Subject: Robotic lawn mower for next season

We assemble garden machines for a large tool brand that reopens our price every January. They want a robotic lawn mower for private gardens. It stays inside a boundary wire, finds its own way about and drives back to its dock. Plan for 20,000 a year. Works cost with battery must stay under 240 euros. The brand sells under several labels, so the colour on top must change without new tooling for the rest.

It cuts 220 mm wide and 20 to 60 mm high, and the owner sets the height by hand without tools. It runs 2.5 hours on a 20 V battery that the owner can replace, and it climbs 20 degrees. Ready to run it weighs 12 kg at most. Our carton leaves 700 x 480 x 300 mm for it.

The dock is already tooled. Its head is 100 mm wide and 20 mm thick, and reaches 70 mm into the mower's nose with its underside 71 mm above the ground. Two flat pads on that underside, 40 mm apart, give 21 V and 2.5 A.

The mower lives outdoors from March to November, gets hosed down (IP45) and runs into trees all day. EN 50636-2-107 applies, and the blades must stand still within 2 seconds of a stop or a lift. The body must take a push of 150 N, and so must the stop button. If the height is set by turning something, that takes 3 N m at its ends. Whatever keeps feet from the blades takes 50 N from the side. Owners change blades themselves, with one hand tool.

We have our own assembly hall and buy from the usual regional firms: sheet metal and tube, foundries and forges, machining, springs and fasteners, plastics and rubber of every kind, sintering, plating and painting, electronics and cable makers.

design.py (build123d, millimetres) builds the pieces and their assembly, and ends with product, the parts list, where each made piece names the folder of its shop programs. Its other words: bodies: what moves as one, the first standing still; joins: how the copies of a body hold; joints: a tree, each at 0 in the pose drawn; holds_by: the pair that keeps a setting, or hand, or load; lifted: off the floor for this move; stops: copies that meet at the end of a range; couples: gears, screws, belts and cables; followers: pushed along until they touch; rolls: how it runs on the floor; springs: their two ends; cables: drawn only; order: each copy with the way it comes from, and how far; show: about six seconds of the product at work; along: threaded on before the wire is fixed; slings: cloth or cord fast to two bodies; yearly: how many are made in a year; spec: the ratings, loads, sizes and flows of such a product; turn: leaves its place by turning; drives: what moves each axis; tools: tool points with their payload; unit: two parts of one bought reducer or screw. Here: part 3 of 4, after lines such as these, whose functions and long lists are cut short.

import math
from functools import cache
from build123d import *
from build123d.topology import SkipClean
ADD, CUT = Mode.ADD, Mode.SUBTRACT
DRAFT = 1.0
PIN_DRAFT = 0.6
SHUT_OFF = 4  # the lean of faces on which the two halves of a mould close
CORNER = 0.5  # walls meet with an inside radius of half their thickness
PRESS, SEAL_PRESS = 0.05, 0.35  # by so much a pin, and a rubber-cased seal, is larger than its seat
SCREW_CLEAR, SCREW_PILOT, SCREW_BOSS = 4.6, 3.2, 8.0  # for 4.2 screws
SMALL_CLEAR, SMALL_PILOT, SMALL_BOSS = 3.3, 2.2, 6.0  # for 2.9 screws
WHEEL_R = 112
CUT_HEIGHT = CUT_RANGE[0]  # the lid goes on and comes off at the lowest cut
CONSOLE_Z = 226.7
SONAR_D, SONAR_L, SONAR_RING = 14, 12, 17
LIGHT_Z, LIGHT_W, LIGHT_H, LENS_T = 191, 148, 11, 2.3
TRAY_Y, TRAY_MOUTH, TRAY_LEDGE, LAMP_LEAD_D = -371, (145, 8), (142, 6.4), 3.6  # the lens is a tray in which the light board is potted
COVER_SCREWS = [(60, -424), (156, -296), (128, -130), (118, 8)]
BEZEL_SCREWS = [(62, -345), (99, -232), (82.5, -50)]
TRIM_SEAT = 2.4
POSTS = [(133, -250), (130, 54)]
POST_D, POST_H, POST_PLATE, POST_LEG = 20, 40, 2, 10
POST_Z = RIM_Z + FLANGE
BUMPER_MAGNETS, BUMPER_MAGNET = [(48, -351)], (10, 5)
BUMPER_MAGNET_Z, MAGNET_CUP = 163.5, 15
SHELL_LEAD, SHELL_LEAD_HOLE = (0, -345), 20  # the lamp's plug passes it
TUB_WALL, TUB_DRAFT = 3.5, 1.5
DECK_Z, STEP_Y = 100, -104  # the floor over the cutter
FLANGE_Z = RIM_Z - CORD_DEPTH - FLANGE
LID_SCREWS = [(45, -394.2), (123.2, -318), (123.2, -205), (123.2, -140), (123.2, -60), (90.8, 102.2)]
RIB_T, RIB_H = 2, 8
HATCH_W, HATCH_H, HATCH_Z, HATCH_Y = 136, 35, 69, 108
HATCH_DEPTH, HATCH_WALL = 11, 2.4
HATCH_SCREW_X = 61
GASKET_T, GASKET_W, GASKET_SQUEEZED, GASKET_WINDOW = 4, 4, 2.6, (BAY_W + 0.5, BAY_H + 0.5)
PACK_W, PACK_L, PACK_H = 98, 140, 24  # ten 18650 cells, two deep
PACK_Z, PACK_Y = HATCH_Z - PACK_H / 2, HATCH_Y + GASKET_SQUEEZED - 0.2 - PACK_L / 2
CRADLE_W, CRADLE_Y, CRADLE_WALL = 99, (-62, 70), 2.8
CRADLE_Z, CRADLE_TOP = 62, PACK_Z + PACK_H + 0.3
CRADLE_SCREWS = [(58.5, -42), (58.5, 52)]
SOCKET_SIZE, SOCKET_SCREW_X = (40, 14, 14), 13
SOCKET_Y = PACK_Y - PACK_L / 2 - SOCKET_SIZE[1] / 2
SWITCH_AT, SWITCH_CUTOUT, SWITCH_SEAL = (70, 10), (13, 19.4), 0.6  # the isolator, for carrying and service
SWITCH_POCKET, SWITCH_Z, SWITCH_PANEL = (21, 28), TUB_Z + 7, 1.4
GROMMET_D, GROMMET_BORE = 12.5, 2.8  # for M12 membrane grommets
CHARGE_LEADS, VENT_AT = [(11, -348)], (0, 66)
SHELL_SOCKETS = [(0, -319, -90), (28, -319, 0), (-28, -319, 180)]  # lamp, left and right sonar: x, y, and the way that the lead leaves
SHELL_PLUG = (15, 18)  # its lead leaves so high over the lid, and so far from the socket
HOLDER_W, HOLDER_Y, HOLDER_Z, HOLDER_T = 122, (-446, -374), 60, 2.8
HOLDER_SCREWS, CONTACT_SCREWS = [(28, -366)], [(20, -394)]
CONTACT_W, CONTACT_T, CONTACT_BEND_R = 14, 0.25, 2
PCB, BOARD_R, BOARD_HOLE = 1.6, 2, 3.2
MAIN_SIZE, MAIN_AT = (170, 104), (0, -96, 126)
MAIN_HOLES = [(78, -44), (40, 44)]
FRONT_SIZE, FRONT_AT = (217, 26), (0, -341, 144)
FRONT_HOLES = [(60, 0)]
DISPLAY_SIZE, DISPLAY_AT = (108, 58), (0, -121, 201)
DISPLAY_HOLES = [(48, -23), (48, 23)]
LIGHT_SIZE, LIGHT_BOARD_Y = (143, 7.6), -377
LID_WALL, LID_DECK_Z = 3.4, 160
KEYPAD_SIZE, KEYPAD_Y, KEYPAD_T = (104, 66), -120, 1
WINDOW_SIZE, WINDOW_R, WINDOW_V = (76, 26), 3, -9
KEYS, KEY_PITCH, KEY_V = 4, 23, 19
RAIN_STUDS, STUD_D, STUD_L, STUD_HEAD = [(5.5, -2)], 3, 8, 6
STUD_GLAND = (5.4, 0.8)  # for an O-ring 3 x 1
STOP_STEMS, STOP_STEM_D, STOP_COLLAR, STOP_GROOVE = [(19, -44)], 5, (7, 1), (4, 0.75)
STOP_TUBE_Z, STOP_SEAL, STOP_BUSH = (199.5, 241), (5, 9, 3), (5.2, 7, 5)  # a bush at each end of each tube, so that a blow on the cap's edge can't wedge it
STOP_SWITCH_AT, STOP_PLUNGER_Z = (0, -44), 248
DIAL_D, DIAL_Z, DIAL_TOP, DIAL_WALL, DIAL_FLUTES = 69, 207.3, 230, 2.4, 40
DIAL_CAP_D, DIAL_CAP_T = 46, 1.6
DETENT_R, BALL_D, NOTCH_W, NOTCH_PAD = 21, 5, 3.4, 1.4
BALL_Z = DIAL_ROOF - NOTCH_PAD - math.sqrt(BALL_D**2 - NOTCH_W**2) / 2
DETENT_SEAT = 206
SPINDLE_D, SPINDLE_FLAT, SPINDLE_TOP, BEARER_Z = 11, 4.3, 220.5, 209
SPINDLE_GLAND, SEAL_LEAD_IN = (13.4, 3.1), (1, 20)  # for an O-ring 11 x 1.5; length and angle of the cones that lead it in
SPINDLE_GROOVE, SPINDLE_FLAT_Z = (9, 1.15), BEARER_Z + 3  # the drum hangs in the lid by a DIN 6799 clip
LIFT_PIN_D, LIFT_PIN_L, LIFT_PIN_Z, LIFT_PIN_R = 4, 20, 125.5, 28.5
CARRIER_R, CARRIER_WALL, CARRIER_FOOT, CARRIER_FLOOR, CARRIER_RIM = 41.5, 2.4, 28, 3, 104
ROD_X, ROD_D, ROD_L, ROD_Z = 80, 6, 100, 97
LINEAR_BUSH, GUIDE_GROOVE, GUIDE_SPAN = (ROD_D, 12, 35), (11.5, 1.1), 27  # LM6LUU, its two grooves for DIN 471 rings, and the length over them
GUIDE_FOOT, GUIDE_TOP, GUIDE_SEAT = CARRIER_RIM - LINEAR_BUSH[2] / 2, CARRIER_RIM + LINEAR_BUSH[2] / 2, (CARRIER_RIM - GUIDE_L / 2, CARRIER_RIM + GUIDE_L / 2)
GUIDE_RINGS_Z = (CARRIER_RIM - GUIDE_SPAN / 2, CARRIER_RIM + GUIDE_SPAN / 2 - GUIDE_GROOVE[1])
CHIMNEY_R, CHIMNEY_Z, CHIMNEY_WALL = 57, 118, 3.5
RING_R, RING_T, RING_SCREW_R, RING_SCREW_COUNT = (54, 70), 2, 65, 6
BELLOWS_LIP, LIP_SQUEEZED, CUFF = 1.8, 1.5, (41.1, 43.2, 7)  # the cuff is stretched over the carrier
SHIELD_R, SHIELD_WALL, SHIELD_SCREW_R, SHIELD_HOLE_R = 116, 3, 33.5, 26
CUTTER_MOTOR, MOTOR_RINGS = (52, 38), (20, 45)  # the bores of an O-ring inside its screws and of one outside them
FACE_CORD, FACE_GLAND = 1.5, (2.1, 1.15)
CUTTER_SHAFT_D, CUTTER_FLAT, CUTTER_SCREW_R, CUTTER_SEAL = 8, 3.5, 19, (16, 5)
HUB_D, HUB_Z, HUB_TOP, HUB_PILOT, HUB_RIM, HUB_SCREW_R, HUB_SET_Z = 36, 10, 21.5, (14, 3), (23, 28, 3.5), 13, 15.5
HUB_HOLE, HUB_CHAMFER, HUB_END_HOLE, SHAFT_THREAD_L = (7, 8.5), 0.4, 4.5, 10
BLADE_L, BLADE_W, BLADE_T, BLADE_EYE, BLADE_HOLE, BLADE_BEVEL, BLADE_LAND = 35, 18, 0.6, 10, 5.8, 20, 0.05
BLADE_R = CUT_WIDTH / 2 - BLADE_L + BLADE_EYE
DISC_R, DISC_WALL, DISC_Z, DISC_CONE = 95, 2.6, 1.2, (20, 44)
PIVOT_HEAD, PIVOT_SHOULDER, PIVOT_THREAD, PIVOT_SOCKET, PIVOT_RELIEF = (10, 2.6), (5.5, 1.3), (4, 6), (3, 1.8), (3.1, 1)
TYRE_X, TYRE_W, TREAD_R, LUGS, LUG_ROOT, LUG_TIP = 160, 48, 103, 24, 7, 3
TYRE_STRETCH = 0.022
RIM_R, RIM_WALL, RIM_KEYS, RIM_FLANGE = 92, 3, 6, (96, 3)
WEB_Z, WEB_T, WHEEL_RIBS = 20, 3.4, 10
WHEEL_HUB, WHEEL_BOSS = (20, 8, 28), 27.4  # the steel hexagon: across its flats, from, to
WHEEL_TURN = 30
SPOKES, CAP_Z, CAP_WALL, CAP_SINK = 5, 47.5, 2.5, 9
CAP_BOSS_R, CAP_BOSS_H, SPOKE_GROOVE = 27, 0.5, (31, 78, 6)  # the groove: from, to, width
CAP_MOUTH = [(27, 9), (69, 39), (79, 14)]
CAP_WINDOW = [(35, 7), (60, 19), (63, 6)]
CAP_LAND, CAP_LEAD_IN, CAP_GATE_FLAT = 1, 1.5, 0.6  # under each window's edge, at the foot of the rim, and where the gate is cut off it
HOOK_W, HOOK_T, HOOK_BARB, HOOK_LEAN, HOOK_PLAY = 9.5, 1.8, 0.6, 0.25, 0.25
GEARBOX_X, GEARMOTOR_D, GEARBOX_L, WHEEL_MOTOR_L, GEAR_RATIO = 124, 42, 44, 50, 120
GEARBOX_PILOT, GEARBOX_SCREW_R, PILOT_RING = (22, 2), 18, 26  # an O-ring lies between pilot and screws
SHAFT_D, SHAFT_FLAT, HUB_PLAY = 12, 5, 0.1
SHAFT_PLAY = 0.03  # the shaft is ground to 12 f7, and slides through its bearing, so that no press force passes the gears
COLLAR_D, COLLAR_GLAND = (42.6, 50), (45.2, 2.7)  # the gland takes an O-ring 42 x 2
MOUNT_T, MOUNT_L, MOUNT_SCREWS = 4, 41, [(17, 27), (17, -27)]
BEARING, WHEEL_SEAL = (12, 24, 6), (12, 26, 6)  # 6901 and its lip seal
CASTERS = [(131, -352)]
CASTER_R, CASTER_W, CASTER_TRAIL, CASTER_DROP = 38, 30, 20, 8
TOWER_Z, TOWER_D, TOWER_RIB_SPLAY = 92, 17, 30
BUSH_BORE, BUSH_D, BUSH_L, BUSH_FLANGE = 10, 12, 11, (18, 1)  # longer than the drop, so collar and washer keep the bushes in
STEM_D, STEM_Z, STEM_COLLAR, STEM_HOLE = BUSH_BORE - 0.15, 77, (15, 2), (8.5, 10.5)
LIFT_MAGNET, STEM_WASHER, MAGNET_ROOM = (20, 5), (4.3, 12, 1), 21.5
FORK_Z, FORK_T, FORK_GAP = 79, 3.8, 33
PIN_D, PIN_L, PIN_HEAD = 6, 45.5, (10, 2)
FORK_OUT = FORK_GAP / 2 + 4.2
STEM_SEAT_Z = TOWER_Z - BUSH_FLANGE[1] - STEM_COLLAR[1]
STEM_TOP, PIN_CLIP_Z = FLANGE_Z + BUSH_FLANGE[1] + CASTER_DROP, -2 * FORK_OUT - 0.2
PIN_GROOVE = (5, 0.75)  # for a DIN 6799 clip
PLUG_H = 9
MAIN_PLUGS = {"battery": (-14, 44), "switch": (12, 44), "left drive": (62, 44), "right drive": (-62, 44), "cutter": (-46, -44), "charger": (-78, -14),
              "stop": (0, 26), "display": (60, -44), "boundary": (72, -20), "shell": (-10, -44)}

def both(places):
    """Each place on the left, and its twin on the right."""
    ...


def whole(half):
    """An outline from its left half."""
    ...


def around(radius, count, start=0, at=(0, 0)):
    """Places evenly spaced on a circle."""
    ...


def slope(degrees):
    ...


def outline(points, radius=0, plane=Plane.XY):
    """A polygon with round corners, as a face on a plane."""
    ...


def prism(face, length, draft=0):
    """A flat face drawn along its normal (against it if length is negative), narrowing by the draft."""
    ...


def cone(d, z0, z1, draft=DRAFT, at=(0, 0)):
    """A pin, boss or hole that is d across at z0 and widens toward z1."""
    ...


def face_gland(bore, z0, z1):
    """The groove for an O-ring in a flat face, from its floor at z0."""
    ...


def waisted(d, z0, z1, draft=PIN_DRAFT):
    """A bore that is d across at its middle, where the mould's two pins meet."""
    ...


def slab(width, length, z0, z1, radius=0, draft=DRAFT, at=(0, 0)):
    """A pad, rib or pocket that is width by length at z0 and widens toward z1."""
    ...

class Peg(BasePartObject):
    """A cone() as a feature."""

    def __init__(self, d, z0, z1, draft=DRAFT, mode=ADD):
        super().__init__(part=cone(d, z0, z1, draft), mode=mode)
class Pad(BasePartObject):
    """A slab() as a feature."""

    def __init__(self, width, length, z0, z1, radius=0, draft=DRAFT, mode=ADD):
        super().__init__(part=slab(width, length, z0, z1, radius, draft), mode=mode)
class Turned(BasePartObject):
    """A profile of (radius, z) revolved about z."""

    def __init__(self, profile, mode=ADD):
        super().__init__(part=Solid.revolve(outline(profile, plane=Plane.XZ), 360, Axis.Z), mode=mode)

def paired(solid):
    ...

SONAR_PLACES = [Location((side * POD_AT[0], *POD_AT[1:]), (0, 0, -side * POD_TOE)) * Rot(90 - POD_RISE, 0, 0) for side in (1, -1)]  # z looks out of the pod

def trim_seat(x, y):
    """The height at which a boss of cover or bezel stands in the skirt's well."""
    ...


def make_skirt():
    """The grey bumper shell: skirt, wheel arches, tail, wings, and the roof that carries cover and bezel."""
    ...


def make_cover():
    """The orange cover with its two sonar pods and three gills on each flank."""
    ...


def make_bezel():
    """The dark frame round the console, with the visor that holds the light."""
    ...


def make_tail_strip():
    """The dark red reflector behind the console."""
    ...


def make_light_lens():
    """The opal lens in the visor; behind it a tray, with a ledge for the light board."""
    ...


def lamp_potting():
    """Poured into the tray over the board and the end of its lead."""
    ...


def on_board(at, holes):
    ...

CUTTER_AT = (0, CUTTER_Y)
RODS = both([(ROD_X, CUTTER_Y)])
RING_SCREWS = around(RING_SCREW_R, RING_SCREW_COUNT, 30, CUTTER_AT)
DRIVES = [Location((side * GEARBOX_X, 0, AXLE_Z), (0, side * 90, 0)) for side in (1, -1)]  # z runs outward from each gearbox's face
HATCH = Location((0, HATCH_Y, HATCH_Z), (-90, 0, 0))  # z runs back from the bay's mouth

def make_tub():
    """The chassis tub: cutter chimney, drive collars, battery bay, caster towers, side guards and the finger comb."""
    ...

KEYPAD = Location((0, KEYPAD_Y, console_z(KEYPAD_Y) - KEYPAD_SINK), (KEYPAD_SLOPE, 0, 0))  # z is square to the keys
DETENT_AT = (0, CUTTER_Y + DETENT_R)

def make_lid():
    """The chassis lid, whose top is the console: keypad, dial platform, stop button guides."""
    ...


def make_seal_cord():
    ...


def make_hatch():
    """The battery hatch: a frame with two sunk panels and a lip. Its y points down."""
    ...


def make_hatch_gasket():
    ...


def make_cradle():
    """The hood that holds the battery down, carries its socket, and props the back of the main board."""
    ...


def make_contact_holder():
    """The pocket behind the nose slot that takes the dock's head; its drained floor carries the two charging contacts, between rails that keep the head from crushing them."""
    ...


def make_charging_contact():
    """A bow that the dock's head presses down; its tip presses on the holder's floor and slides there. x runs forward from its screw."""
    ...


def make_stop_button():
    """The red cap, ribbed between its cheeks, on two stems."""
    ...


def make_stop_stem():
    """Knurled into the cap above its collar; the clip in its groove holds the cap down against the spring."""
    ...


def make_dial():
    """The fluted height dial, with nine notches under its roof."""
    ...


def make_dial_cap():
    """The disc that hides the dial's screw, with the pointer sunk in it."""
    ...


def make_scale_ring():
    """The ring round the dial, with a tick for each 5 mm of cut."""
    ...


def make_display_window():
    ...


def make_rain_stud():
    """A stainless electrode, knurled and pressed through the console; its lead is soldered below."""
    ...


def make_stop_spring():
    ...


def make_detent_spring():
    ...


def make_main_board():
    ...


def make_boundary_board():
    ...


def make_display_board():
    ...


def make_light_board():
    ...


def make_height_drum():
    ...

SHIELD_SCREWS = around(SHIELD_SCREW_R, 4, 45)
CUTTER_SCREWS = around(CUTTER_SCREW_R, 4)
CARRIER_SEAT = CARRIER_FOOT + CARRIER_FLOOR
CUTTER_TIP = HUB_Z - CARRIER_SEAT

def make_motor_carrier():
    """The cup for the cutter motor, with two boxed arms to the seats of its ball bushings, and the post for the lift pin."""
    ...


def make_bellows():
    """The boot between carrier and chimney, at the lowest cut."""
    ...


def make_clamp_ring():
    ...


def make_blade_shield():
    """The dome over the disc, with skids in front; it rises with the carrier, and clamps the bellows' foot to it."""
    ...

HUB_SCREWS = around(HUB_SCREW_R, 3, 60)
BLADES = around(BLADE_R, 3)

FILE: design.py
def make_disc_hub():
    """Screwed up against the end of the motor's shaft, with a set screw on the flat; a pilot and three threads for the disc, and a rim that throws juice off the seal."""
    with BuildPart() as hub:
        Peg(HUB_D, HUB_Z, HUB_TOP, 0)
        Peg(HUB_PILOT[0], HUB_Z - HUB_PILOT[1], HUB_Z, 0)
        chamfer(hub.edges().group_by(Axis.Z)[0], HUB_CHAMFER)
        Peg(CUTTER_SHAFT_D, HUB_Z, HUB_TOP, 0, mode=CUT)
        Peg(HUB_END_HOLE, 0, HUB_Z, 0, mode=CUT)
        chamfer(hub.edges().group_by(Axis.Z)[-1].sort_by(SortBy.RADIUS)[0], HUB_CHAMFER)
        Peg(HUB_RIM[1], HUB_TOP, HUB_TOP + HUB_RIM[2], 0)
        Peg(HUB_RIM[0], HUB_TOP, HUB_TOP + HUB_RIM[2], 0, mode=CUT)
        with Locations(*[(x, y, HUB_Z) for x, y in HUB_SCREWS]):
            Peg(4, 0, HUB_HOLE[0], 0, mode=CUT)
            Turned([(0, 0), (1.65, 0), (1.65, HUB_HOLE[1]), (0, HUB_HOLE[1] + 1)], mode=CUT)
        with Locations(Location((0, 0, HUB_SET_Z), (0, 90, 0))):
            Peg(4, 0, HUB_D / 2, 0, mode=CUT)
    return hub.part


def make_cutting_disc():
    top, bore, (inner, outer) = DISC_Z + DISC_WALL, HUB_PILOT[0] / 2 + 0.06, DISC_CONE
    with BuildPart() as disc:
        Turned([(bore, HUB_Z), (inner, HUB_Z), (outer, top), (DISC_R, top), (DISC_R, DISC_Z), (outer - 0.4, DISC_Z), (inner - 0.4, HUB_Z - DISC_WALL), (bore, HUB_Z - DISC_WALL)])
        rib = [(inner + 11, top + 2.6), (BLADE_R - 3, top + 2.6), (BLADE_R - 3, top - 0.5), (outer - 2, top - 0.5)]
        with PolarLocations(0, 6):
            add(Solid.make_loft([Wire.make_polygon([(r, side * (0.9 + (HUB_Z - z) * slope(DRAFT)), z) for r, z in rib]) for side in (1, -1)], ruled=True))
        with Locations(*BLADES):
            Peg(10, DISC_Z + 8.5, top - 1)
            Peg(5, DISC_Z, DISC_Z + 8.5, 0, mode=CUT)
        with Locations(*HUB_SCREWS):
            Peg(4.5, HUB_Z - DISC_WALL, HUB_Z, 0, mode=CUT)
    return disc.part


def make_blade():
    """A razor with both long edges bevelled, so that it cuts either way round."""
    run = (BLADE_T - BLADE_LAND) / slope(BLADE_BEVEL)
    with BuildPart() as blade:
        extrude(outline(whole([(BLADE_W / 2, 0), (BLADE_W / 2, BLADE_LAND), (BLADE_W / 2 - run, BLADE_T)]), plane=Plane.YZ.offset(-BLADE_EYE)), BLADE_L)
        Peg(BLADE_HOLE, 0, BLADE_T, 0, mode=CUT)
    return blade.part


def blade_screw_head():
    (head, head_t), (neck, neck_l) = PIVOT_HEAD, PIVOT_SHOULDER
    return [(neck / 2, 0), (neck / 2, neck_l), (head / 2, neck_l), (head / 2, neck_l + head_t - 1), (head / 2 - 1.5, neck_l + head_t), (0, neck_l + head_t)]


def make_blade_screw():
    """A shoulder screw: it seats on the insert and leaves the blade free. z = 0 is its shoulder, the head is above."""
    with BuildPart() as screw:
        Turned([(0, 0), *blade_screw_head()])
        Peg(PIVOT_RELIEF[0], -PIVOT_RELIEF[1], 0, 0)
        Peg(PIVOT_THREAD[0], -PIVOT_THREAD[1], -PIVOT_RELIEF[1], 0)
        with BuildSketch(Plane.XY.offset(PIVOT_SHOULDER[1] + PIVOT_HEAD[1])):
            RegularPolygon(PIVOT_SOCKET[0] / 2, 6, major_radius=False)
        extrude(amount=-PIVOT_SOCKET[1], mode=CUT)
    return screw.part


# ---- Drive wheels
def make_motor_mount():
    """Carries the gearmotor on the tub's collar, and its shaft in a bearing close to the wheel."""
    shoulder = MOUNT_L - WHEEL_SEAL[2] - BEARING[2]
    with BuildPart() as mount:
        with BuildSketch():
            Circle(COLLAR_D[1] / 2 + 2)
            RectangleRounded(2 * MOUNT_SCREWS[0][0] + 11, 2 * MOUNT_SCREWS[0][1] + 11, 5.5)
        extrude(amount=MOUNT_T, taper=DRAFT)
        Peg(WHEEL_SEAL[1] + 4, MOUNT_L, MOUNT_T - 1, PIN_DRAFT)
        with PolarLocations(0, 4):
            add(Solid.make_loft([outline([(13.5, -w), (r, -w), (r, w), (13.5, w)], plane=Plane.XY.offset(z)).outer_wire() for r, w, z in ((22, 1.3, MOUNT_T - 1), (14.7, 1, shoulder))], ruled=True))
        Peg(BEARING[1] - 2 * PRESS, shoulder, MOUNT_L, 0, mode=CUT)
        Peg(BEARING[1] - 2 * PRESS, shoulder + BEARING[2] - 0.8, shoulder + BEARING[2], 20, mode=CUT)
        Peg(WHEEL_SEAL[1] - SEAL_PRESS, MOUNT_L - WHEEL_SEAL[2], MOUNT_L, mode=CUT)
        Peg(BEARING[1] - 3.4, shoulder - 2.5, shoulder, 0, mode=CUT)
        Peg(GEARBOX_PILOT[0], shoulder - 2.5, 0, mode=CUT)
        add(face_gland(PILOT_RING, FACE_GLAND[1], 0), mode=CUT)
        with Locations(*both(MOUNT_SCREWS)):
            Peg(SCREW_CLEAR, 0, MOUNT_T, mode=CUT)
        with Locations(*around(GEARBOX_SCREW_R, 4, 45)):
            Peg(3.3, 0, MOUNT_T, mode=CUT)
            Peg(6.2, MOUNT_T, MOUNT_L, PIN_DRAFT, mode=CUT)
    return mount.part


def shaft_profile(play, z0, z1):
    """The wheel shaft where it has its flat."""
    return cone(SHAFT_D + play, z0, z1, 0).cut(slab(10, 20, z0, z1, draft=0, at=(SHAFT_FLAT + play / 2 + 5, 0)))


def rim_keys(play=0.0):
    return [Rot(0, 0, 360 * k / RIM_KEYS) * slab(5 + 2 * play, 2.4 + 2 * play, TYRE_W - 8 + play, 1, draft=PIN_DRAFT, at=(RIM_R - 0.1, 0)) for k in range(RIM_KEYS)]


def rim_form(play=0.0):
    """What the tyre sits on: the rim with its flange and six keys."""
    return cone(2 * RIM_R, TYRE_W, 0, PIN_DRAFT).fuse(cone(2 * (RIM_FLANGE[0] + play), 0, RIM_FLANGE[1], 0), *rim_keys(play))


HOOK_R, HOOK_ROOT = CAP_WINDOW[-1][0], CAP_Z - CAP_SINK - CAP_LAND


def hook_width(z):
    return HOOK_W - 2 * (HOOK_ROOT - z) * slope(SHUT_OFF)


def make_wheel_hub():
    """Takes the torque from the shaft's flat, and spreads it on the six faces of the wheel's socket."""
    across, start, end = WHEEL_HUB
    with BuildPart() as hub:
        with BuildSketch(Plane.XY.offset(start)):
            RegularPolygon(across / 2, 6, major_radius=False)
            fillet(vertices(), 1)
        extrude(amount=end - start)
        add(shaft_profile(HUB_PLAY, start, end), mode=CUT)
    return hub.part


def make_drive_wheel():
    """The shaft ends flush with the boss, so that the screw clamps steel and the wheel lies between hub and washer."""
    across, start, end = WHEEL_HUB
    with BuildPart() as wheel:
        add(rim_form())
        Peg(2 * (RIM_R - RIM_WALL) - 0.6, WEB_Z + WEB_T, TYRE_W, PIN_DRAFT, mode=CUT)
        Peg(2 * (RIM_R - RIM_WALL) - 0.6, WEB_Z, 0, PIN_DRAFT, mode=CUT)
        Peg(WHEEL_BOSS, start, WEB_Z + 1, PIN_DRAFT)
        Peg(WHEEL_BOSS, end + WEB_T, WEB_Z + WEB_T - 1, PIN_DRAFT)
        fillet([edge for face in wheel.faces().filter_by(Plane.XY).filter_by_position(Axis.Z, WEB_Z - 0.1, WEB_Z + WEB_T + 0.1) for edge in face.edges()], CORNER * RIM_WALL)
        with PolarLocations((RIM_R + WHEEL_BOSS / 2) / 2 - 1.5, WHEEL_RIBS, 180 / WHEEL_RIBS):
            Pad(RIM_R - WHEEL_BOSS / 2, RIB_T, start + 1, WEB_Z + 1, draft=PIN_DRAFT)
        mouth = across + 0.05 + 2 * (end - start) * slope(PIN_DRAFT)
        add(prism(outline(around(mouth / math.sqrt(3), 6), 0.8, Plane.XY.offset(start)), end - start, PIN_DRAFT), mode=CUT)
        Peg(SHAFT_D + 0.15, end, end + WEB_T, 0, mode=CUT)
        with PolarLocations(HOOK_R - HOOK_LEAN + HOOK_T / 2 + 0.6, SPOKES):
            Pad(HOOK_T + 1.3, hook_width(WEB_Z + WEB_T) + 0.8, WEB_Z, WEB_Z + WEB_T, mode=CUT)
    return wheel.part


def make_tyre():
    """Two rows of cross lugs, half a pitch apart. Its bore is under size, and is stretched over the rim."""
    band = RIM_R * (1 - TYRE_STRETCH)
    tip = math.sqrt(WHEEL_R**2 - (LUG_TIP / 2) ** 2)
    lug = [(TREAD_R - 1, -LUG_ROOT / 2), (tip, -LUG_TIP / 2), (WHEEL_R, 0), (tip, LUG_TIP / 2), (TREAD_R - 1, LUG_ROOT / 2)]
    with BuildPart() as tyre:
        Turned([(RIM_R - 1, 0), (TREAD_R - 2, 0), (TREAD_R - 0.4, 2), (TREAD_R, TYRE_W / 2), (TREAD_R - 0.4, TYRE_W - 2), (TREAD_R - 2, TYRE_W), (RIM_R - 1, TYRE_W)])
        for way, start in ((1, 0), (-1, 180 / LUGS)):
            with PolarLocations(0, LUGS, start):
                add(prism(outline(lug, plane=Plane.XY.offset(TYRE_W / 2)), way * (TYRE_W / 2 - 1.5), PIN_DRAFT))
        add(rim_form(0.2), mode=CUT)
        Turned([(RIM_R + 1, RIM_FLANGE[1]), (band + 0.3, RIM_FLANGE[1]), (band, TYRE_W / 2), (band + 0.25, TYRE_W - 4), (RIM_R, TYRE_W), (RIM_R + 1, TYRE_W)])
        add(rim_keys(0.2), mode=CUT)
    return tyre.part


def cap_funnel(depth=0.0):
    """One of the five hollows between the spokes, down to its window."""
    def section(half, z):
        wire = outline([*((r, -t) for r, t in half), *reversed(half)], 2.5, Plane.XY.offset(z)).outer_wire()
        return wire.offset_2d(depth * 1.45) if depth else wire

    return Solid.make_loft([section(CAP_WINDOW, HOOK_ROOT), section(CAP_WINDOW, CAP_Z - CAP_SINK), section(CAP_MOUTH, CAP_Z)], ruled=True)


def make_wheel_cover():
    """Five grooved spokes; a hook under each window snaps through the wheel's web."""
    radius, web = RIM_R - RIM_WALL - 0.6, WEB_Z + WEB_T
    root, neck = HOOK_ROOT, HOOK_R - HOOK_LEAN
    barb = WEB_Z - HOOK_PLAY
    hook = [(HOOK_R, root), (HOOK_R + HOOK_T + 0.3, root), (neck + HOOK_T, barb - 3), (neck + 0.6, barb - 3), (neck - HOOK_BARB, barb - 0.5), (neck - HOOK_BARB, barb), (neck, barb)]
    with BuildPart() as cap:
        Peg(2 * radius - 0.7, CAP_Z, web)
        chamfer(cap.edges().group_by(Axis.Z)[-1], 1)
        chamfer(cap.edges().group_by(Axis.Z)[0], CAP_LEAD_IN)
        Peg(2 * (radius - CAP_WALL) - 0.7, CAP_Z - CAP_WALL, web, mode=CUT)
        fillet(cap.edges().filter_by_position(Axis.Z, CAP_Z - CAP_WALL - 0.1, CAP_Z - CAP_WALL + 0.1), CORNER * CAP_WALL)
        with Locations((radius - CAP_GATE_FLAT + 5, 0)):
            Pad(10, 40, web, CAP_Z, draft=PIN_DRAFT, mode=CUT)
        with PolarLocations(0, SPOKES):
            add(cap_funnel(CAP_WALL))
            add(cap_funnel(), mode=CUT)
            add(Solid.make_loft([Wire.make_polygon([(r, side * hook_width(z) / 2, z) for r, z in hook]) for side in (1, -1)], ruled=True))
        with PolarLocations(sum(SPOKE_GROOVE[:2]) / 2, SPOKES, 180 / SPOKES):
            Pad(SPOKE_GROOVE[1] - SPOKE_GROOVE[0], SPOKE_GROOVE[2], CAP_Z - 0.9, CAP_Z, 1.5, 40, mode=CUT)
        extrude(outline(around(CAP_BOSS_R, SPOKES, 180 / SPOKES), 3, Plane.XY.offset(CAP_Z)), CAP_BOSS_H, taper=45)
    return cap.part


# ---- Casters, each about its swivel axis
def make_caster_fork():
    leg = lambda x0, x1, y0, y1, z: outline([(x0, y0), (x1, y0), (x1, y1), (x0, y1)], plane=Plane.XY.offset(z)).outer_wire()
    inner, seat = FORK_GAP / 2, STEM_SEAT_Z
    with BuildPart() as fork:
        with Locations((0, 8)):
            Pad(2 * FORK_OUT, 40, FORK_Z, FORK_Z + FORK_T, 1, 0)
        add(paired(Solid.make_loft([leg(inner + 0.5, FORK_OUT - 0.5, CASTER_TRAIL - 7, CASTER_TRAIL + 7, CASTER_R - 8), leg(inner, FORK_OUT, -11, 27.9, FORK_Z)], ruled=True)))
        Peg(STEM_D + 6, seat, FORK_Z + 1)
        Peg(STEM_D + 6, STEM_Z, FORK_Z + 1)
        with Locations(*both([(12, 0)])):
            Pad(12, 2, seat - 2.5, FORK_Z + 1)
        add(waisted(STEM_D - 2 * PRESS, STEM_Z, seat), mode=CUT)
        with Locations(Location((0, CASTER_TRAIL, CASTER_R), (0, 90, 0))):
            Peg(PIN_D + 0.1, -FORK_OUT, FORK_OUT, 0, mode=CUT)
    return fork.part


def make_caster_wheel():
    """A crowned tread on a central web."""
    half, wall, edge, bore = CASTER_W / 2, 2.8, CASTER_R - 1.2, PIN_D / 2 + 0.08
    with BuildPart() as wheel:
        with BuildSketch(Plane.XZ):
            with BuildLine():
                ThreePointArc((edge, half - 1), (CASTER_R, 0), (edge, 1 - half))
                side = [(edge, half - 1), (edge - 1, half), (edge - 2.2, half), (edge - 2.5, wall / 2), (bore + 3, wall / 2), (bore + 2.7, half + 1.3), (bore + 0.17, half + 1.3)]
                Polyline(*side, (bore, 0), *[(r, -z) for r, z in reversed(side)])
            make_face()
        revolve(axis=Axis.Z)
        with PolarLocations((edge + bore) / 2, 8):
            for way in (1, -1):
                Pad(edge - bore - 3.6, 1.6, way * (half - 1.5), 0, draft=PIN_DRAFT)
    return wheel.part


def clip_groove(d, width, z):
    return cone(2 * d, z, z + width, 0).cut(cone(d, z, z + width, 0))


def caster_stem_blank():
    r, collar, top = STEM_D / 2, STEM_COLLAR[0] / 2, STEM_SEAT_Z + STEM_COLLAR[1]
    return [(0, STEM_Z), (r - 0.4, STEM_Z), (r, STEM_Z + 0.8), (r, STEM_SEAT_Z), (collar, STEM_SEAT_Z), (collar, top), (r, top), (r, STEM_TOP - 0.5), (r - 0.4, STEM_TOP), (0, STEM_TOP)]


def make_caster_stem():
    """Knurled into the fork below its collar; the thread in its top takes the lift magnet and the washer that ends its drop."""
    with BuildPart() as stem:
        Turned(caster_stem_blank())
        Peg(4, STEM_TOP - STEM_HOLE[0], STEM_TOP, 0, mode=CUT)
        Turned([(0, STEM_TOP), (1.65, STEM_TOP), (1.65, STEM_TOP - STEM_HOLE[1]), (0, STEM_TOP - STEM_HOLE[1] - 1)], mode=CUT)
    return stem.part


def caster_axle_blank():
    r, head = PIN_D / 2, PIN_HEAD[0] / 2
    return [(0, -PIN_L), (r - 0.4, -PIN_L), (r, 0.6 - PIN_L), (r, 0), (head, 0), (head, PIN_HEAD[1]), (0, PIN_HEAD[1])]


def make_caster_axle():
    with BuildPart() as axle:
        Turned(caster_axle_blank())
        add(clip_groove(*PIN_GROOVE, PIN_CLIP_Z - PIN_GROOVE[1]), mode=CUT)
    return axle.part


# ---- Bought parts
TAPPING_HEADS = {2.9: (5.5, 2.4), 3.5: (6.6, 2.9), 4.2: (8, 3.5)}
BUTTON_HEADS = {4: (7.6, 2.2), 6: (10.5, 3.3)}


def turned(profile):
    with BuildPart() as part:
        Turned(profile)
    return part.part


def tube(bore, outer, z0, z1):
    return turned([(bore / 2, z0), (outer / 2, z0), (outer / 2, z1), (bore / 2, z1)])


def tapping_screw(d, length):
    head, high = TAPPING_HEADS[d]
    return turned([(0, -length), (0.1 * d, -length), (d / 2, 0.8 * d - length), (d / 2, 0), (head / 2, 0), (head / 2, 0.58 * high), (0.33 * head, high), (0, high)])


def button_screw(d, length):
    head, high = BUTTON_HEADS[d]
    return turned([(0, -length), (d / 2, -length), (d / 2, 0), (head / 2, 0), (0.46 * head, 0.4 * high), (0.2 * head, high), (0, high)])


def cap_screw(d, length, head):
    return turned([(0, -length), (d / 2, -length), (d / 2, 0), (head / 2, 0), (head / 2, d), (0, d)])


def countersunk_screw(d, length):
    return turned([(0, -length), (d / 2, -length), (d / 2, -0.62 * d), (1.12 * d, 0), (0, 0)])


def post_screw():
    """A pan head over a captive toothed washer."""
    return turned([(0, -15), (2.5, -15), (2.5, 0), (5, 0), (5, 1), (4.75, 1), (4.75, 3), (3, 4.7), (0, 4.7)])


def lift_magnet():
    d, high = LIFT_MAGNET
    return turned([(2.25, 0), (d / 2, 0), (d / 2, high), (4.48, high), (2.25, high - 2.23)])


def shell_socket():
    return turned([(0, -14), (5, -14), (5, -11), (6, -11), (6, 0), (7.5, 0), (7.5, 3), (4, 3), (4, -3), (0, -3)])


def shell_plug():
    """Moulded on its lead, which leaves along x; its threaded sleeve turns by itself."""
    high, reach = SHELL_PLUG
    with BuildPart() as angled:
        Peg(8, -2, 3, 0)
        Peg(10, 3, high + 4.5, 0)
        with Locations(Location((0, 0, high), (0, 90, 0))):
            Peg(7, 0, reach, 0)
    return angled.part


def o_ring(bore, cord):
    with BuildPart() as seal:
        Torus((bore + cord) / 2, cord / 2)
    return seal.part


def e_clip(groove, width, outer):
    thick = width - 0.05
    with BuildPart() as clip:
        Peg(outer, 0, thick, 0)
        Peg(groove, 0, thick, 0, mode=CUT)
        with Locations((-outer / 2, 0)):
            Pad(outer, 0.85 * groove, 0, thick, draft=0, mode=CUT)
    return clip.part


def ball_bushing():
    with BuildPart() as bushing:
        add(tube(LINEAR_BUSH[0] + 0.01, LINEAR_BUSH[1], GUIDE_FOOT, GUIDE_TOP))
        add([clip_groove(*GUIDE_GROOVE, z) for z in GUIDE_RINGS_Z], mode=CUT)
    return bushing.part


def bushing_ring():
    """DIN 471, 12 x 1, as it sits in its groove; its lugs look along y."""
    thick, lugs = 1, both([(2.3, 7)])
    with BuildPart() as clip:
        Peg(15, 0, thick, 0)
        with Locations(*lugs):
            Peg(3.4, 0, thick, 0)
            Peg(1.7, 0, thick, 0, mode=CUT)
        Peg(GUIDE_GROOVE[0], 0, thick, 0, mode=CUT)
        with Locations((0, 7)):
            Pad(1.4, 4, 0, thick, draft=0, mode=CUT)
    return clip.part


def thin_nut():
    with BuildPart() as nut:
        with BuildSketch():
            RegularPolygon(9, 6, major_radius=False)
            Circle(6, mode=CUT)
        extrude(amount=6)
    return nut.part


def lip_seal(bore, outer, width):
    lip = min(1.5, (outer - bore) / 5)
    return turned([(bore / 2, width - 0.8 * lip), (bore / 2 + lip, width / 2), (outer / 2 - lip, width / 2), (outer / 2 - lip, 0), (outer / 2, 0), (outer / 2, width), (bore / 2, width)])


def flanged_bush():
    bore, outer, (flange, thick) = BUSH_BORE / 2, BUSH_D / 2, BUSH_FLANGE
    return turned([(bore, thick), (flange / 2, thick), (flange / 2, 0), (outer, 0), (outer, 0.8 - BUSH_L), (outer - 0.4, -BUSH_L), (bore, -BUSH_L)])


def wheel_gearbox():
    with BuildPart() as gearbox:
        Turned([(4, -GEARBOX_L), (GEARMOTOR_D / 2, -GEARBOX_L), (GEARMOTOR_D / 2, 0), (GEARBOX_PILOT[0] / 2, 0), (GEARBOX_PILOT[0] / 2, GEARBOX_PILOT[1]),
                (SHAFT_D / 2 + 0.05, GEARBOX_PILOT[1]), (SHAFT_D / 2 + 0.05, -10), (16, -10), (16, 3 - GEARBOX_L), (4, 3 - GEARBOX_L)])
        with Locations(*around(GEARBOX_SCREW_R, 4, 45)):
            Peg(3, -8, 0, 0, mode=CUT)
    return gearbox.part


SHAFT_END = TYRE_X + WHEEL_HUB[2] + WEB_T - GEARBOX_X


def wheel_shaft():
    """The gearbox's output shaft."""
    flat = TYRE_X + WHEEL_HUB[1] - GEARBOX_X
    with BuildPart() as shaft:
        Peg(31.6, 3.2 - GEARBOX_L, -10.1, 0)
        Peg(8.4, 3.2 - GEARBOX_L, 14 - GEARBOX_L, 0, mode=CUT)
        Peg(SHAFT_D - SHAFT_PLAY, -11, flat, 0)
        add(shaft_profile(-SHAFT_PLAY, flat, SHAFT_END))
        chamfer(shaft.edges().group_by(Axis.Z)[-1], 0.5)
        Peg(6, SHAFT_END - 14, SHAFT_END, 0, mode=CUT)
    return shaft.part


def wheel_stator():
    back, r = -GEARBOX_L - WHEEL_MOTOR_L, GEARMOTOR_D / 2
    return turned([(0, back), (r, back), (r, -GEARBOX_L), (2.55, -GEARBOX_L), (2.55, -GEARBOX_L - 8), (11.4, -GEARBOX_L - 8), (11.4, back + 12), (2.55, back + 12), (2.55, back + 5), (0, back + 5)])


def wheel_rotor():
    back = -GEARBOX_L - WHEEL_MOTOR_L
    return turned([(0, back + 5.2), (2.5, back + 5.2), (2.5, back + 12.2), (11, back + 12.2), (11, -GEARBOX_L - 8.2), (2.5, -GEARBOX_L - 8.2), (2.5, 4 - GEARBOX_L), (4, 4 - GEARBOX_L),
                   (4, 13 - GEARBOX_L), (0, 13 - GEARBOX_L)])


def cutter_stator():
    (d, length), bore = CUTTER_MOTOR, CUTTER_SHAFT_D / 2 + 0.05
    with BuildPart() as stator:
        Turned([(bore, -2), (CUTTER_SEAL[0] / 2 - 0.05, -2), (CUTTER_SEAL[0] / 2 - 0.05, 0), (d / 2, 0), (d / 2, length), (0, length), (0, length - 2), (bore, length - 2), (bore, length - 9),
                (15.4, length - 9), (15.4, 8), (bore, 8)])
        with Locations(*CUTTER_SCREWS):
            Peg(4, 0, 7, 0, mode=CUT)
    return stator.part


def cutter_rotor():
    """Its shaft has a flat, and a thread in its end."""
    length, r, tip = CUTTER_MOTOR[1], CUTTER_SHAFT_D / 2, CUTTER_TIP
    with BuildPart() as rotor:
        Turned([(0, tip + SHAFT_THREAD_L), (2, tip + SHAFT_THREAD_L), (2, tip), (r - 0.4, tip), (r, tip + 0.4), (r, 8.2), (15, 8.2), (15, length - 9.2), (r, length - 9.2), (r, length - 2.2), (0, length - 2.2)])
        with Locations((CUTTER_FLAT + 2, 0)):
            Pad(4, 10, tip, HUB_TOP - 2 - CARRIER_SEAT, draft=0, mode=CUT)
    return rotor.part


def battery_pack():
    with BuildPart() as pack:
        Box(PACK_W, PACK_L, PACK_H)
        fillet(pack.edges().filter_by(Axis.Y), 3)
    return pack.part


def battery_socket():
    with BuildPart() as socket:
        Pad(*SOCKET_SIZE[:2], -SOCKET_SIZE[2], 0, 1, 0)
        with Locations(*both([(SOCKET_SCREW_X, 0)])):
            Peg(SMALL_PILOT, -9, 0, 0, mode=CUT)
    return socket.part


def rocker_switch():
    """Under a rubber cap; a sprung barb at each end catches behind the thin panel in the tub's floor."""
    end, grip = SWITCH_CUTOUT[1] / 2 - 0.05, SWITCH_PANEL + SWITCH_SEAL + 0.05
    barb = [(end - 0.9, 0), (end, 0), (end, -grip), (end + 0.6, -grip), (end + 0.6, -grip - 0.5), (end - 0.2, -9), (end - 0.9, -9)]
    with BuildPart() as switch:
        Pad(24, 18, 0, 2, draft=0)
        Pad(17, 11, 5, 2, 2, 10)
        Pad(15, SWITCH_CUTOUT[0] - 0.1, -11, 0, draft=0)
        Pad(7.8, 4.8, -17, -11, draft=0)
        add(paired(prism(outline(barb, plane=Plane.XZ.offset(-4)), 8)))
    return switch.part


def switch_seal():
    with BuildPart() as seal:
        Pad(24, 18, -1.25 * SWITCH_SEAL, 0, draft=0)
        Pad(*reversed(SWITCH_CUTOUT), -1.25 * SWITCH_SEAL, 0, draft=0, mode=CUT)
    return seal.part


def stop_switch():
    return turned([(0, -24), (5, -24), (5, -14), (6, -14), (6, 0), (8.5, 0), (8.5, 2), (5.5, 3), (5.5, 10), (3.55, 10), (3.55, -2), (0, -2)])


def keypad():
    """A membrane with four embossed keys, and an opening for the display's window."""
    with BuildPart() as foil:
        with BuildSketch():
            RectangleRounded(*KEYPAD_SIZE, 8)
            with Locations((0, WINDOW_V)):
                RectangleRounded(*WINDOW_SIZE, WINDOW_R, mode=CUT)
        extrude(amount=KEYPAD_T)
        with Locations((0, KEY_V)), GridLocations(KEY_PITCH, 0, KEYS, 1):
            Pad(16, 11, KEYPAD_T + 0.6, KEYPAD_T, 3, 45)
    return foil.part


def shell_post():
    """A rubber buffer with a thread in its foot."""
    r, top = POST_D / 2, POST_H - POST_PLATE
    return turned([(2.5, 0), (r, 0), (r, top), (0, top), (0, 10), (2.5, 10)])


def shell_post_head():
    """The steel plate and stud that are bonded to the buffer's top."""
    return turned([(0, -POST_PLATE), (POST_D / 2, -POST_PLATE), (POST_D / 2, 0), (2.5, 0), (2.5, 7), (0, 7)])


def grommet():
    """Its lip catches behind the wall, and its pierced membrane grips the lead."""
    bore, neck = GROMMET_BORE / 2, GROMMET_D / 2 + 0.15
    return turned([(3.5, 2), (neck + 2, 2), (neck + 2, 0), (neck, 0), (neck, -TUB_WALL), (neck + 0.7, -TUB_WALL), (bore + 1, -8), (bore, -8), (bore, -6.5), (3.5, -TUB_WALL)])


# ---- Places
def down(places, z):
    """For screws that are driven downward, and whatever else stands upright."""
    return [Pos(*p, z) for p in places]


def up(places, z):
    return [Location((*p, z), (180, 0, 0)) for p in places]


LIFT = Pos(*CUTTER_AT, CUT_HEIGHT)
WHEELS = [drive * Location((0, 0, TYRE_X - GEARBOX_X), (0, 0, WHEEL_TURN)) for drive in DRIVES]
BLADE_PLACES = [LIFT * Rot(0, 0, 360 * k / len(BLADES)) * Pos(BLADE_R, 0) for k in range(len(BLADES))]
CASTER_AXLES = [Location((x, y + CASTER_TRAIL, CASTER_R), (0, math.copysign(90, x), 0)) for x, y in both(CASTERS)]
CONTACTS = [Location((x, y, HOLDER_Z + HOLDER_T + CONTACT_T / 2), (0, 0, -90)) for x, y in both(CONTACT_SCREWS)]
LIGHT_BOARD = Location((0, LIGHT_BOARD_Y + PCB, LIGHT_Z), (90, 0, 0))
MAIN_SWITCH = Location((*SWITCH_AT, SWITCH_Z - SWITCH_SEAL), (180, 0, 90))
STOP_FOOT_Z = CONSOLE_Z - LID_WALL
SHELL_PLUGS = [Location((x, y, LID_DECK_Z), (0, 0, way)) for x, y, way in SHELL_SOCKETS]

if __name__ == "__main__":
    stud, contact, blade, blade_screw = make_rain_stud(), make_charging_contact(), make_blade(), make_blade_screw()
    mount, wheel_hub, wheel, tyre, wheel_cover = make_motor_mount(), make_wheel_hub(), make_drive_wheel(), make_tyre(), make_wheel_cover()
    fork, caster_wheel, stem, axle = make_caster_fork(), make_caster_wheel(), make_caster_stem(), make_caster_axle()
    housing_screw, trim_screw, small_screw = tapping_screw(4.2, 13), tapping_screw(3.5, 9.5), tapping_screw(2.9, 9.5)
    cutter_screw, stop_stem = button_screw(4, 8), make_stop_stem()
    assembly = Compound(children=[
        Location() * make_tub(),  # Chassis tub-1
        Location() * make_lid(),  # Chassis lid-1
        Location() * make_seal_cord(),  # Seal cord-1
        *[place * housing_screw for place in down(both(LID_SCREWS), POST_Z)],  # Lid screw
        *[place * grommet() for place in down(both(CHARGE_LEADS), DECK_Z + TUB_WALL)],  # Grommet
        *[place * shell_socket() for place in SHELL_PLUGS],  # Shell socket
        *[Pos(x, y, LID_DECK_Z - LID_WALL - 6) * thin_nut() for x, y, _ in SHELL_SOCKETS],  # Shell socket nut
        *[place * shell_plug() for place in SHELL_PLUGS],  # Shell plug
        Pos(*VENT_AT, LID_DECK_Z) * turned([(0, 0), (7, 0), (7, 0.4), (0, 0.4)]),  # Vent membrane-1
        MAIN_SWITCH * rocker_switch(),  # Main switch-1
        MAIN_SWITCH * switch_seal(),  # Switch seal-1
        Location() * make_cradle(),  # Battery cradle-1
        *[place * small_screw for place in down(both(CRADLE_SCREWS), CRADLE_Z + CRADLE_WALL)],  # Cradle screw
        Pos(0, SOCKET_Y, CRADLE_TOP) * battery_socket(),  # Battery socket-1
        *[place * small_screw for place in down(both([(SOCKET_SCREW_X, SOCKET_Y)]), CRADLE_TOP + CRADLE_WALL)],  # Socket screw
        Pos(0, PACK_Y, HATCH_Z) * battery_pack(),  # Battery pack-1
        HATCH * Pos(0, 0, (GASKET_SQUEEZED - GASKET_T) / 2) * make_hatch_gasket(),  # Hatch gasket-1
        HATCH * make_hatch(),  # Battery hatch-1
        *[HATCH * place * tapping_screw(4.2, 16) for place in down(both([(HATCH_SCREW_X, 0)]), GASKET_SQUEEZED + HATCH_WALL)],  # Hatch screw
        Pos(*MAIN_AT) * make_main_board(),  # Main board-1
        *[place * small_screw for place in down(on_board(MAIN_AT, MAIN_HOLES), MAIN_AT[2] + PCB)],  # Main board screw
        Pos(*FRONT_AT) * make_boundary_board(),  # Boundary board-1
        *[place * small_screw for place in down(on_board(FRONT_AT, FRONT_HOLES), FRONT_AT[2] + PCB)],  # Boundary board screw
        Location() * make_contact_holder(),  # Contact holder-1
        *[place * housing_screw for place in up(both(HOLDER_SCREWS), DECK_Z - HOLDER_T)],  # Holder screw
        *[place * contact for place in CONTACTS],  # Charging contact

        *[place * small_screw for place in down(both(CONTACT_SCREWS), HOLDER_Z + HOLDER_T + CONTACT_T)],  # Contact screw
        *[drive * mount for drive in DRIVES],  # Motor mount
        *[drive * place * housing_screw for drive in DRIVES for place in down(both(MOUNT_SCREWS), MOUNT_T)],  # Mount screw
        *[drive * Pos(0, 0, -COLLAR_GLAND[1] / 2) * o_ring(GEARMOTOR_D, 2) for drive in DRIVES],  # Gearbox O-ring
        *[drive * Pos(0, 0, FACE_GLAND[1] / 2) * o_ring(PILOT_RING, FACE_CORD) for drive in DRIVES],  # Gearbox pilot O-ring
        *[drive * wheel_gearbox() for drive in DRIVES],  # Wheel gearbox
        *[drive * wheel_stator() for drive in DRIVES],  # Wheel motor stator
        *[drive * wheel_rotor() for drive in DRIVES],  # Wheel motor rotor
        *[place * Pos(0, 0, GEARBOX_X - TYRE_X) * wheel_shaft() for place in WHEELS],  # Wheel shaft
        *[drive * place * cap_screw(3, 10, 5.5) for drive in DRIVES for place in down(around(GEARBOX_SCREW_R, 4, 45), MOUNT_T)],  # Gearbox screw with thread lock
        *[drive * Pos(0, 0, MOUNT_L - WHEEL_SEAL[2] - BEARING[2]) * tube(BEARING[0], 15.8, 0, BEARING[2]) for drive in DRIVES],  # Wheel bearing inner ring
        *[drive * Pos(0, 0, MOUNT_L - WHEEL_SEAL[2] - BEARING[2]) * tube(16, BEARING[1], 0, BEARING[2]) for drive in DRIVES],  # Wheel bearing outer ring
        *[drive * Pos(0, 0, MOUNT_L - WHEEL_SEAL[2]) * lip_seal(*WHEEL_SEAL) for drive in DRIVES],  # Wheel shaft seal
        *[place * wheel_hub for place in WHEELS],  # Wheel hub
        *[place * wheel for place in WHEELS],  # Drive wheel
        *[place * tyre for place in WHEELS],  # Tyre
        *[place * wheel_cover for place in WHEELS],  # Wheel cover
        *[place * Pos(0, 0, WHEEL_HUB[2] + WEB_T) * tube(6.4, 18, 0, 1.6) for place in WHEELS],  # Wheel washer
        *[place * Pos(0, 0, WHEEL_HUB[2] + WEB_T + 1.6) * button_screw(6, 12) for place in WHEELS],  # Wheel screw with nylon patch
        *[place * flanged_bush() for place in down(both(CASTERS), FLANGE_Z) + up(both(CASTERS), TOWER_Z)],  # Caster bush
        *[place * fork for place in down(both(CASTERS), 0)],  # Caster fork
        *[place * stem for place in down(both(CASTERS), 0)],  # Caster stem
        *[place * tube(*STEM_WASHER[:2], 0, STEM_WASHER[2]) for place in down(both(CASTERS), STEM_TOP)],  # Stem washer
        *[place * lift_magnet() for place in down(both(CASTERS), STEM_TOP + STEM_WASHER[2])],  # Lift magnet
        *[place * countersunk_screw(4, 12) for place in down(both(CASTERS), STEM_TOP + STEM_WASHER[2] + LIFT_MAGNET[1])],  # Magnet screw with thread lock
        *[place * caster_wheel for place in CASTER_AXLES],  # Caster wheel
        *[place * Pos(0, 0, FORK_OUT) * axle for place in CASTER_AXLES],  # Caster axle
        *[place * Location((0, 0, FORK_OUT + PIN_CLIP_Z - 0.7), (0, 0, 90)) * e_clip(*PIN_GROOVE, 11) for place in CASTER_AXLES],  # Axle clip
        *[place * tube(0, ROD_D, 0, ROD_L) for place in down(RODS, ROD_Z)],  # Guide rod
        Pos(*CUTTER_AT) * make_bellows(),  # Bellows-1
        Pos(*CUTTER_AT, CHIMNEY_Z + LIP_SQUEEZED) * make_clamp_ring(),  # Clamp ring-1
        *[place * small_screw for place in down(RING_SCREWS, CHIMNEY_Z + LIP_SQUEEZED + RING_T)],  # Ring screw
        LIFT * make_motor_carrier(),  # Motor carrier-1
        *[LIFT * place * ball_bushing() for place in down(both([(ROD_X, 0)]), 0)],  # Ball bushing
        *[LIFT * place * bushing_ring() for z in GUIDE_RINGS_Z for place in down(both([(ROD_X, 0)]), z + 0.05)],  # Bushing ring
        LIFT * Location((0, LIFT_PIN_R, LIFT_PIN_Z), (-90, 0, 0)) * tube(0, LIFT_PIN_D, 0, LIFT_PIN_L),  # Lift pin-1
        LIFT * Location((0, 0, CARRIER_FOOT), (180, 0, 0)) * lip_seal(CUTTER_SHAFT_D, *CUTTER_SEAL),  # Cutter shaft seal-1
        LIFT * Pos(0, 0, CARRIER_SEAT - FACE_GLAND[1] / 2) * o_ring(MOTOR_RINGS[0], FACE_CORD),  # Motor pilot O-ring-1
        LIFT * Pos(0, 0, CARRIER_SEAT - FACE_GLAND[1] / 2) * o_ring(MOTOR_RINGS[1], FACE_CORD),  # Motor O-ring-1
        LIFT * Pos(0, 0, CARRIER_SEAT) * cutter_stator(),  # Cutter motor stator-1
        LIFT * Pos(0, 0, CARRIER_SEAT) * cutter_rotor(),  # Cutter motor rotor-1
        *[LIFT * place * cutter_screw for place in up(CUTTER_SCREWS, CARRIER_FOOT)],  # Cutter motor screw with thread lock
        LIFT * make_blade_shield(),  # Blade shield-1
        *[LIFT * place * tapping_screw(2.9, 13) for place in up(SHIELD_SCREWS, CARRIER_FOOT - LIP_SQUEEZED - SHIELD_WALL)],  # Shield screw
        LIFT * make_disc_hub(),  # Disc hub-1
        LIFT * Location((0, 0, HUB_Z - HUB_PILOT[1]), (180, 0, 0)) * button_screw(4, 10),  # Hub end screw with thread lock-1
        LIFT * Location((CUTTER_FLAT + 12, 0, HUB_SET_Z), (0, 90, 0)) * tube(0, 4, -12, 0),  # Hub set screw with thread lock-1
        LIFT * make_cutting_disc(),  # Cutting disc-1
        *[LIFT * place * cutter_screw for place in up(HUB_SCREWS, HUB_Z - DISC_WALL)],  # Disc screw with thread lock
        *[place * Location((0, 0, DISC_Z), (180, 0, 0)) * tube(4, 5, -6, 0) for place in BLADE_PLACES],  # Blade insert
        *[place * blade for place in BLADE_PLACES],  # Blade
        *[place * Location((0, 0, DISC_Z), (180, 0, 0)) * blade_screw for place in BLADE_PLACES],  # Blade screw
        Pos(*CUTTER_AT) * make_height_drum(),  # Height drum-1
        Pos(*CUTTER_AT, BEARER_Z - SPINDLE_GLAND[1] + 1) * o_ring(SPINDLE_D, 1.5),  # Spindle O-ring-1
        Pos(*CUTTER_AT, BEARER_Z) * e_clip(*SPINDLE_GROOVE, 18.5),  # Spindle clip-1
        Pos(*CUTTER_AT) * make_scale_ring(),  # Scale ring-1
        Pos(*DETENT_AT, DETENT_SEAT) * make_detent_spring(),  # Detent spring-1
        Pos(*DETENT_AT, BALL_Z) * Solid.make_sphere(BALL_D / 2),  # Detent ball-1
        Pos(*CUTTER_AT) * make_dial(),  # Height dial-1
        Pos(*CUTTER_AT, SPINDLE_TOP + 2.5) * housing_screw,  # Dial screw-1
        Pos(*CUTTER_AT, DIAL_TOP - DIAL_CAP_T) * make_dial_cap(),  # Dial cap-1
        KEYPAD * Pos(0, 0, -KEYPAD_T) * keypad(),  # Keypad-1
        KEYPAD * Pos(0, WINDOW_V, -KEYPAD_T) * make_display_window(),  # Display window-1
        Pos(*DISPLAY_AT) * make_display_board(),  # Display board-1
        *[place * small_screw for place in up(on_board(DISPLAY_AT, DISPLAY_HOLES), DISPLAY_AT[2])],  # Display board screw
        *[place * o_ring(STUD_D, 1) for place in down(both(RAIN_STUDS), CONSOLE_Z - STUD_GLAND[1] / 2)],  # Electrode O-ring
        *[place * stud for place in down(both(RAIN_STUDS), CONSOLE_Z)],  # Rain electrode
        Pos(*STOP_SWITCH_AT, CONSOLE_Z) * stop_switch(),  # Stop switch-1
        Pos(*STOP_SWITCH_AT, CONSOLE_Z) * tube(0, 7, 3, STOP_PLUNGER_Z - CONSOLE_Z),  # Stop switch plunger-1
        Pos(*STOP_SWITCH_AT, STOP_FOOT_Z - 6) * thin_nut(),  # Stop switch nut-1
        *[place * lip_seal(*STOP_SEAL) for place in down(both(STOP_STEMS), STOP_TUBE_Z[1] - STOP_SEAL[2])],  # Stop stem seal
        *[place * tube(*STOP_BUSH[:2], -STOP_BUSH[2], 0) for place in down(both(STOP_STEMS), STOP_TUBE_Z[1] - STOP_SEAL[2]) + up(both(STOP_STEMS), STOP_TUBE_Z[0])],  # Stop bush
        Pos(*STOP_SWITCH_AT, CONSOLE_Z) * make_stop_spring(),  # Stop spring-1
        Location() * make_stop_button(),  # Stop button-1
        *[place * stop_stem for place in down(both(STOP_STEMS), 0)],  # Stop stem
        *[Location((*p, STOP_TUBE_Z[0] - 0.7), (0, 0, 90)) * e_clip(*STOP_GROOVE, 9) for p in both(STOP_STEMS)],  # Stop clip
        Location() * make_skirt(),  # Skirt-1
        Location() * make_cover(),  # Cover-1
        Location() * make_bezel(),  # Bezel-1
        Location() * make_tail_strip(),  # Tail strip-1
        Location() * make_light_lens(),  # Light lens-1
        LIGHT_BOARD * make_light_board(),  # Light board-1
        Location() * lamp_potting(),  # Lamp potting-1
        *[place * tube(0, SONAR_D, -SONAR_L, 0) for place in SONAR_PLACES],  # Ultrasonic sensor
        *[up([p], trim_seat(*p) - TRIM_SEAT)[0] * trim_screw for p in both(COVER_SCREWS)],  # Cover screw
        *[up([p], trim_seat(*p) - TRIM_SEAT)[0] * trim_screw for p in both(BEZEL_SCREWS)],  # Bezel screw
        *[place * tube(0, BUMPER_MAGNET[0], 0, BUMPER_MAGNET[1]) for place in down(both(BUMPER_MAGNETS), BUMPER_MAGNET_Z)],  # Bumper magnet
        *[place * tube(5, 6, -8, 0) for place in up(both(POSTS), POST_Z + POST_H)],  # Post insert
        *[place * shell_post() for place in down(both(POSTS), POST_Z)],  # Shell post
        *[place * shell_post_head() for place in down(both(POSTS), POST_Z + POST_H)],  # Shell post head
        *[place * post_screw() for place in up(both(POSTS), FLANGE_Z)],  # Post screw with lock washer
    ])


# ---- The product
def copies(name, *numbers):
    """Copies 1 to n of a piece, or those from first to last."""
    return [f"{name}-{k}" for k in range(numbers[0] if len(numbers) > 1 else 1, numbers[-1] + 1)]


def made(name, material, finish, **words):
    return {name: {"folder": name.lower().replace(" ", "_"), "material": material, "finish": finish, **words}}


def bought(what, *names, **words):
    return {name: {"bought": what, **words} for name in names}


def thread(male, d, pitch, start, end):
    return {"male": male, "d": d, "pitch": pitch, "from": list(start), "to": list(end)}


def put(names, way=None, travel=30, **words):
    return {"put": [names] if isinstance(names, str) else names, **({"from": list(way), "travel": travel} if way else {}), **words}


def group(name, steps, way, travel):
    return [{"group": name, "steps": steps}, put("@" + name, way, travel)]


def plug_top(at, offset, rise=0):
    return [at[0] + offset[0], at[1] + offset[1], at[2] + PCB + PLUG_H + rise]


def cable(d, finish, *points):
    """points: (body, place, heading)."""
    return {"d": d, "finish": finish, "through": [[body, list(place), list(way)] for body, place, way in points]}


UP, DOWN, LEFT, RIGHT, AHEAD, BEHIND = (0, 0, 1), (0, 0, -1), (1, 0, 0), (-1, 0, 0), (0, -1, 0), (0, 1, 0)
SIDES = [(1, "left", LEFT), (2, "right", RIGHT)]
GREY, DARK, BLACK, ORANGE = "#3f4042 plastic", "#333436 plastic", "#1e1f20 plastic", "#f7801e plastic"
STAINLESS = "stainless steel"
GEARMOTOR = "brushless planetary gearbox motor 42 mm, 18 V 25 W, 120:1, with Hall sensors as encoder"
CUTTER_DRIVE = "brushless motor 52 mm, 18 V 60 W 3000 rpm, two 608 bearings, shaft with flat and M4 end thread, with Hall sensors as encoder"
BUFFER = "rubber-metal buffer 20 x 40, cylindrical, 55 Shore A, M5 stud and M5 thread"
STOP_SWITCH = "push switch M12 for the emergency stop, IP67 with its panel seal, two NC contacts 24 V 1 A"


def main_plug(name):
    return "chassis", plug_top(MAIN_AT, MAIN_PLUGS[name]), DOWN


def drive_steps(n, side, out):
    inward = [-v for v in out]
    motor = [f"{part}-{n}" for part in ("Wheel gearbox", "Wheel motor stator", "Wheel motor rotor", "Wheel shaft")]
    # The bearing is pressed into the bare mount, on an anvil; it then centres the shaft before the gearbox is screwed tight.
    steps = [put(f"Motor mount-{n}"), put([f"Wheel bearing inner ring-{n}", f"Wheel bearing outer ring-{n}"], out, 20), put(f"Gearbox pilot O-ring-{n}", inward, 10), put(motor, inward, 75), put(f"Wheel shaft seal-{n}", out, 40),
             put(copies("Gearbox screw with thread lock", 4 * n - 3, 4 * n), out, 50), put(f"Gearbox O-ring-{n}", inward, 100)]
    return [*group(f"{side} drive", steps, out, 110), put(copies("Mount screw", 4 * n - 3, 4 * n), out, 20)]


def caster_steps(n, side, out):
    steps = [put(f"Caster fork-{n}"), put(f"Caster stem-{n}", UP, 20), put(f"Caster wheel-{n}", DOWN, 60), put(f"Caster axle-{n}", out, 55), put(f"Axle clip-{n}", BEHIND, 15)]
    return [*group(f"{side} caster", steps, DOWN, 90), put(f"Stem washer-{n}", UP, 10), put(f"Lift magnet-{n}", UP, 10), put(f"Magnet screw with thread lock-{n}", UP, 15)]


def wheel_steps(n, side, out):
    return [put(f"Wheel hub-{n}", out, 30), *group(f"{side} wheel", [put(f"Drive wheel-{n}"), put(f"Tyre-{n}", out, 55)], out, 60),
            put(f"Wheel washer-{n}", out, 25), put(f"Wheel screw with nylon patch-{n}", out, 35), put(f"Wheel cover-{n}", out, 40)]


def plug_end(k):
    """Where a lead of the shell leaves its plug."""
    place = SHELL_PLUGS[k]
    end = (place * Pos(SHELL_PLUG[1], 0, SHELL_PLUG[0])).position
    return "chassis", end, (place * Pos(1, 0, 0)).position - place.position


def sonar_lead(side):
    """Its slack lies in a bight beside the lid's hump."""
    place = SONAR_PLACES[side < 0]
    back = (place * Pos(0, 0, -SONAR_L)).position
    return cable(2, "grey rubber", plug_end(1 + (side < 0)), ("chassis", (side * 88, -312, 166), (side, 0.5, -0.2)), ("chassis", (side * 103, -275, 163), BEHIND),
                 ("chassis", (side * 103, -215, 164), BEHIND), ("chassis", (side * 106, -201, 176), UP), ("shell", (side * 110, -216, 188), AHEAD), ("shell", (side * 112, -290, 178), AHEAD),
                 ("shell", (side * 134, -326, 172), (side, -0.4, 0)), ("shell", (side * 156, -335, 177), (0, -1, 1)), ("shell", back, place.position - back))


def lamp_lead():
    """Its slack lies in a coil between the fences."""
    coil_y = SHELL_LEAD[1] - 13
    turns = [("chassis", (r * math.cos(a), coil_y + r * math.sin(a), z), (-math.sin(a), math.cos(a), 0))
             for a, r, z in ((math.pi * k / 2, r, z) for k, r, z in ((2, 23, 164), (3, 22, 163), (4, 23, 163), (5, 20, 163), (6, 16, 163), (7, 15, 164), (8, 16, 169)))]
    return cable(LAMP_LEAD_D, "grey rubber", plug_end(0), *turns, ("shell", (1, SHELL_LEAD[1] + 2, 187), (-0.3, 0, 1)), ("shell", (0, -357, 198), AHEAD),
                 ("shell", (0, TRAY_Y, LIGHT_Z), AHEAD), ("shell", (0, LIGHT_BOARD_Y + PCB, LIGHT_Z), AHEAD))
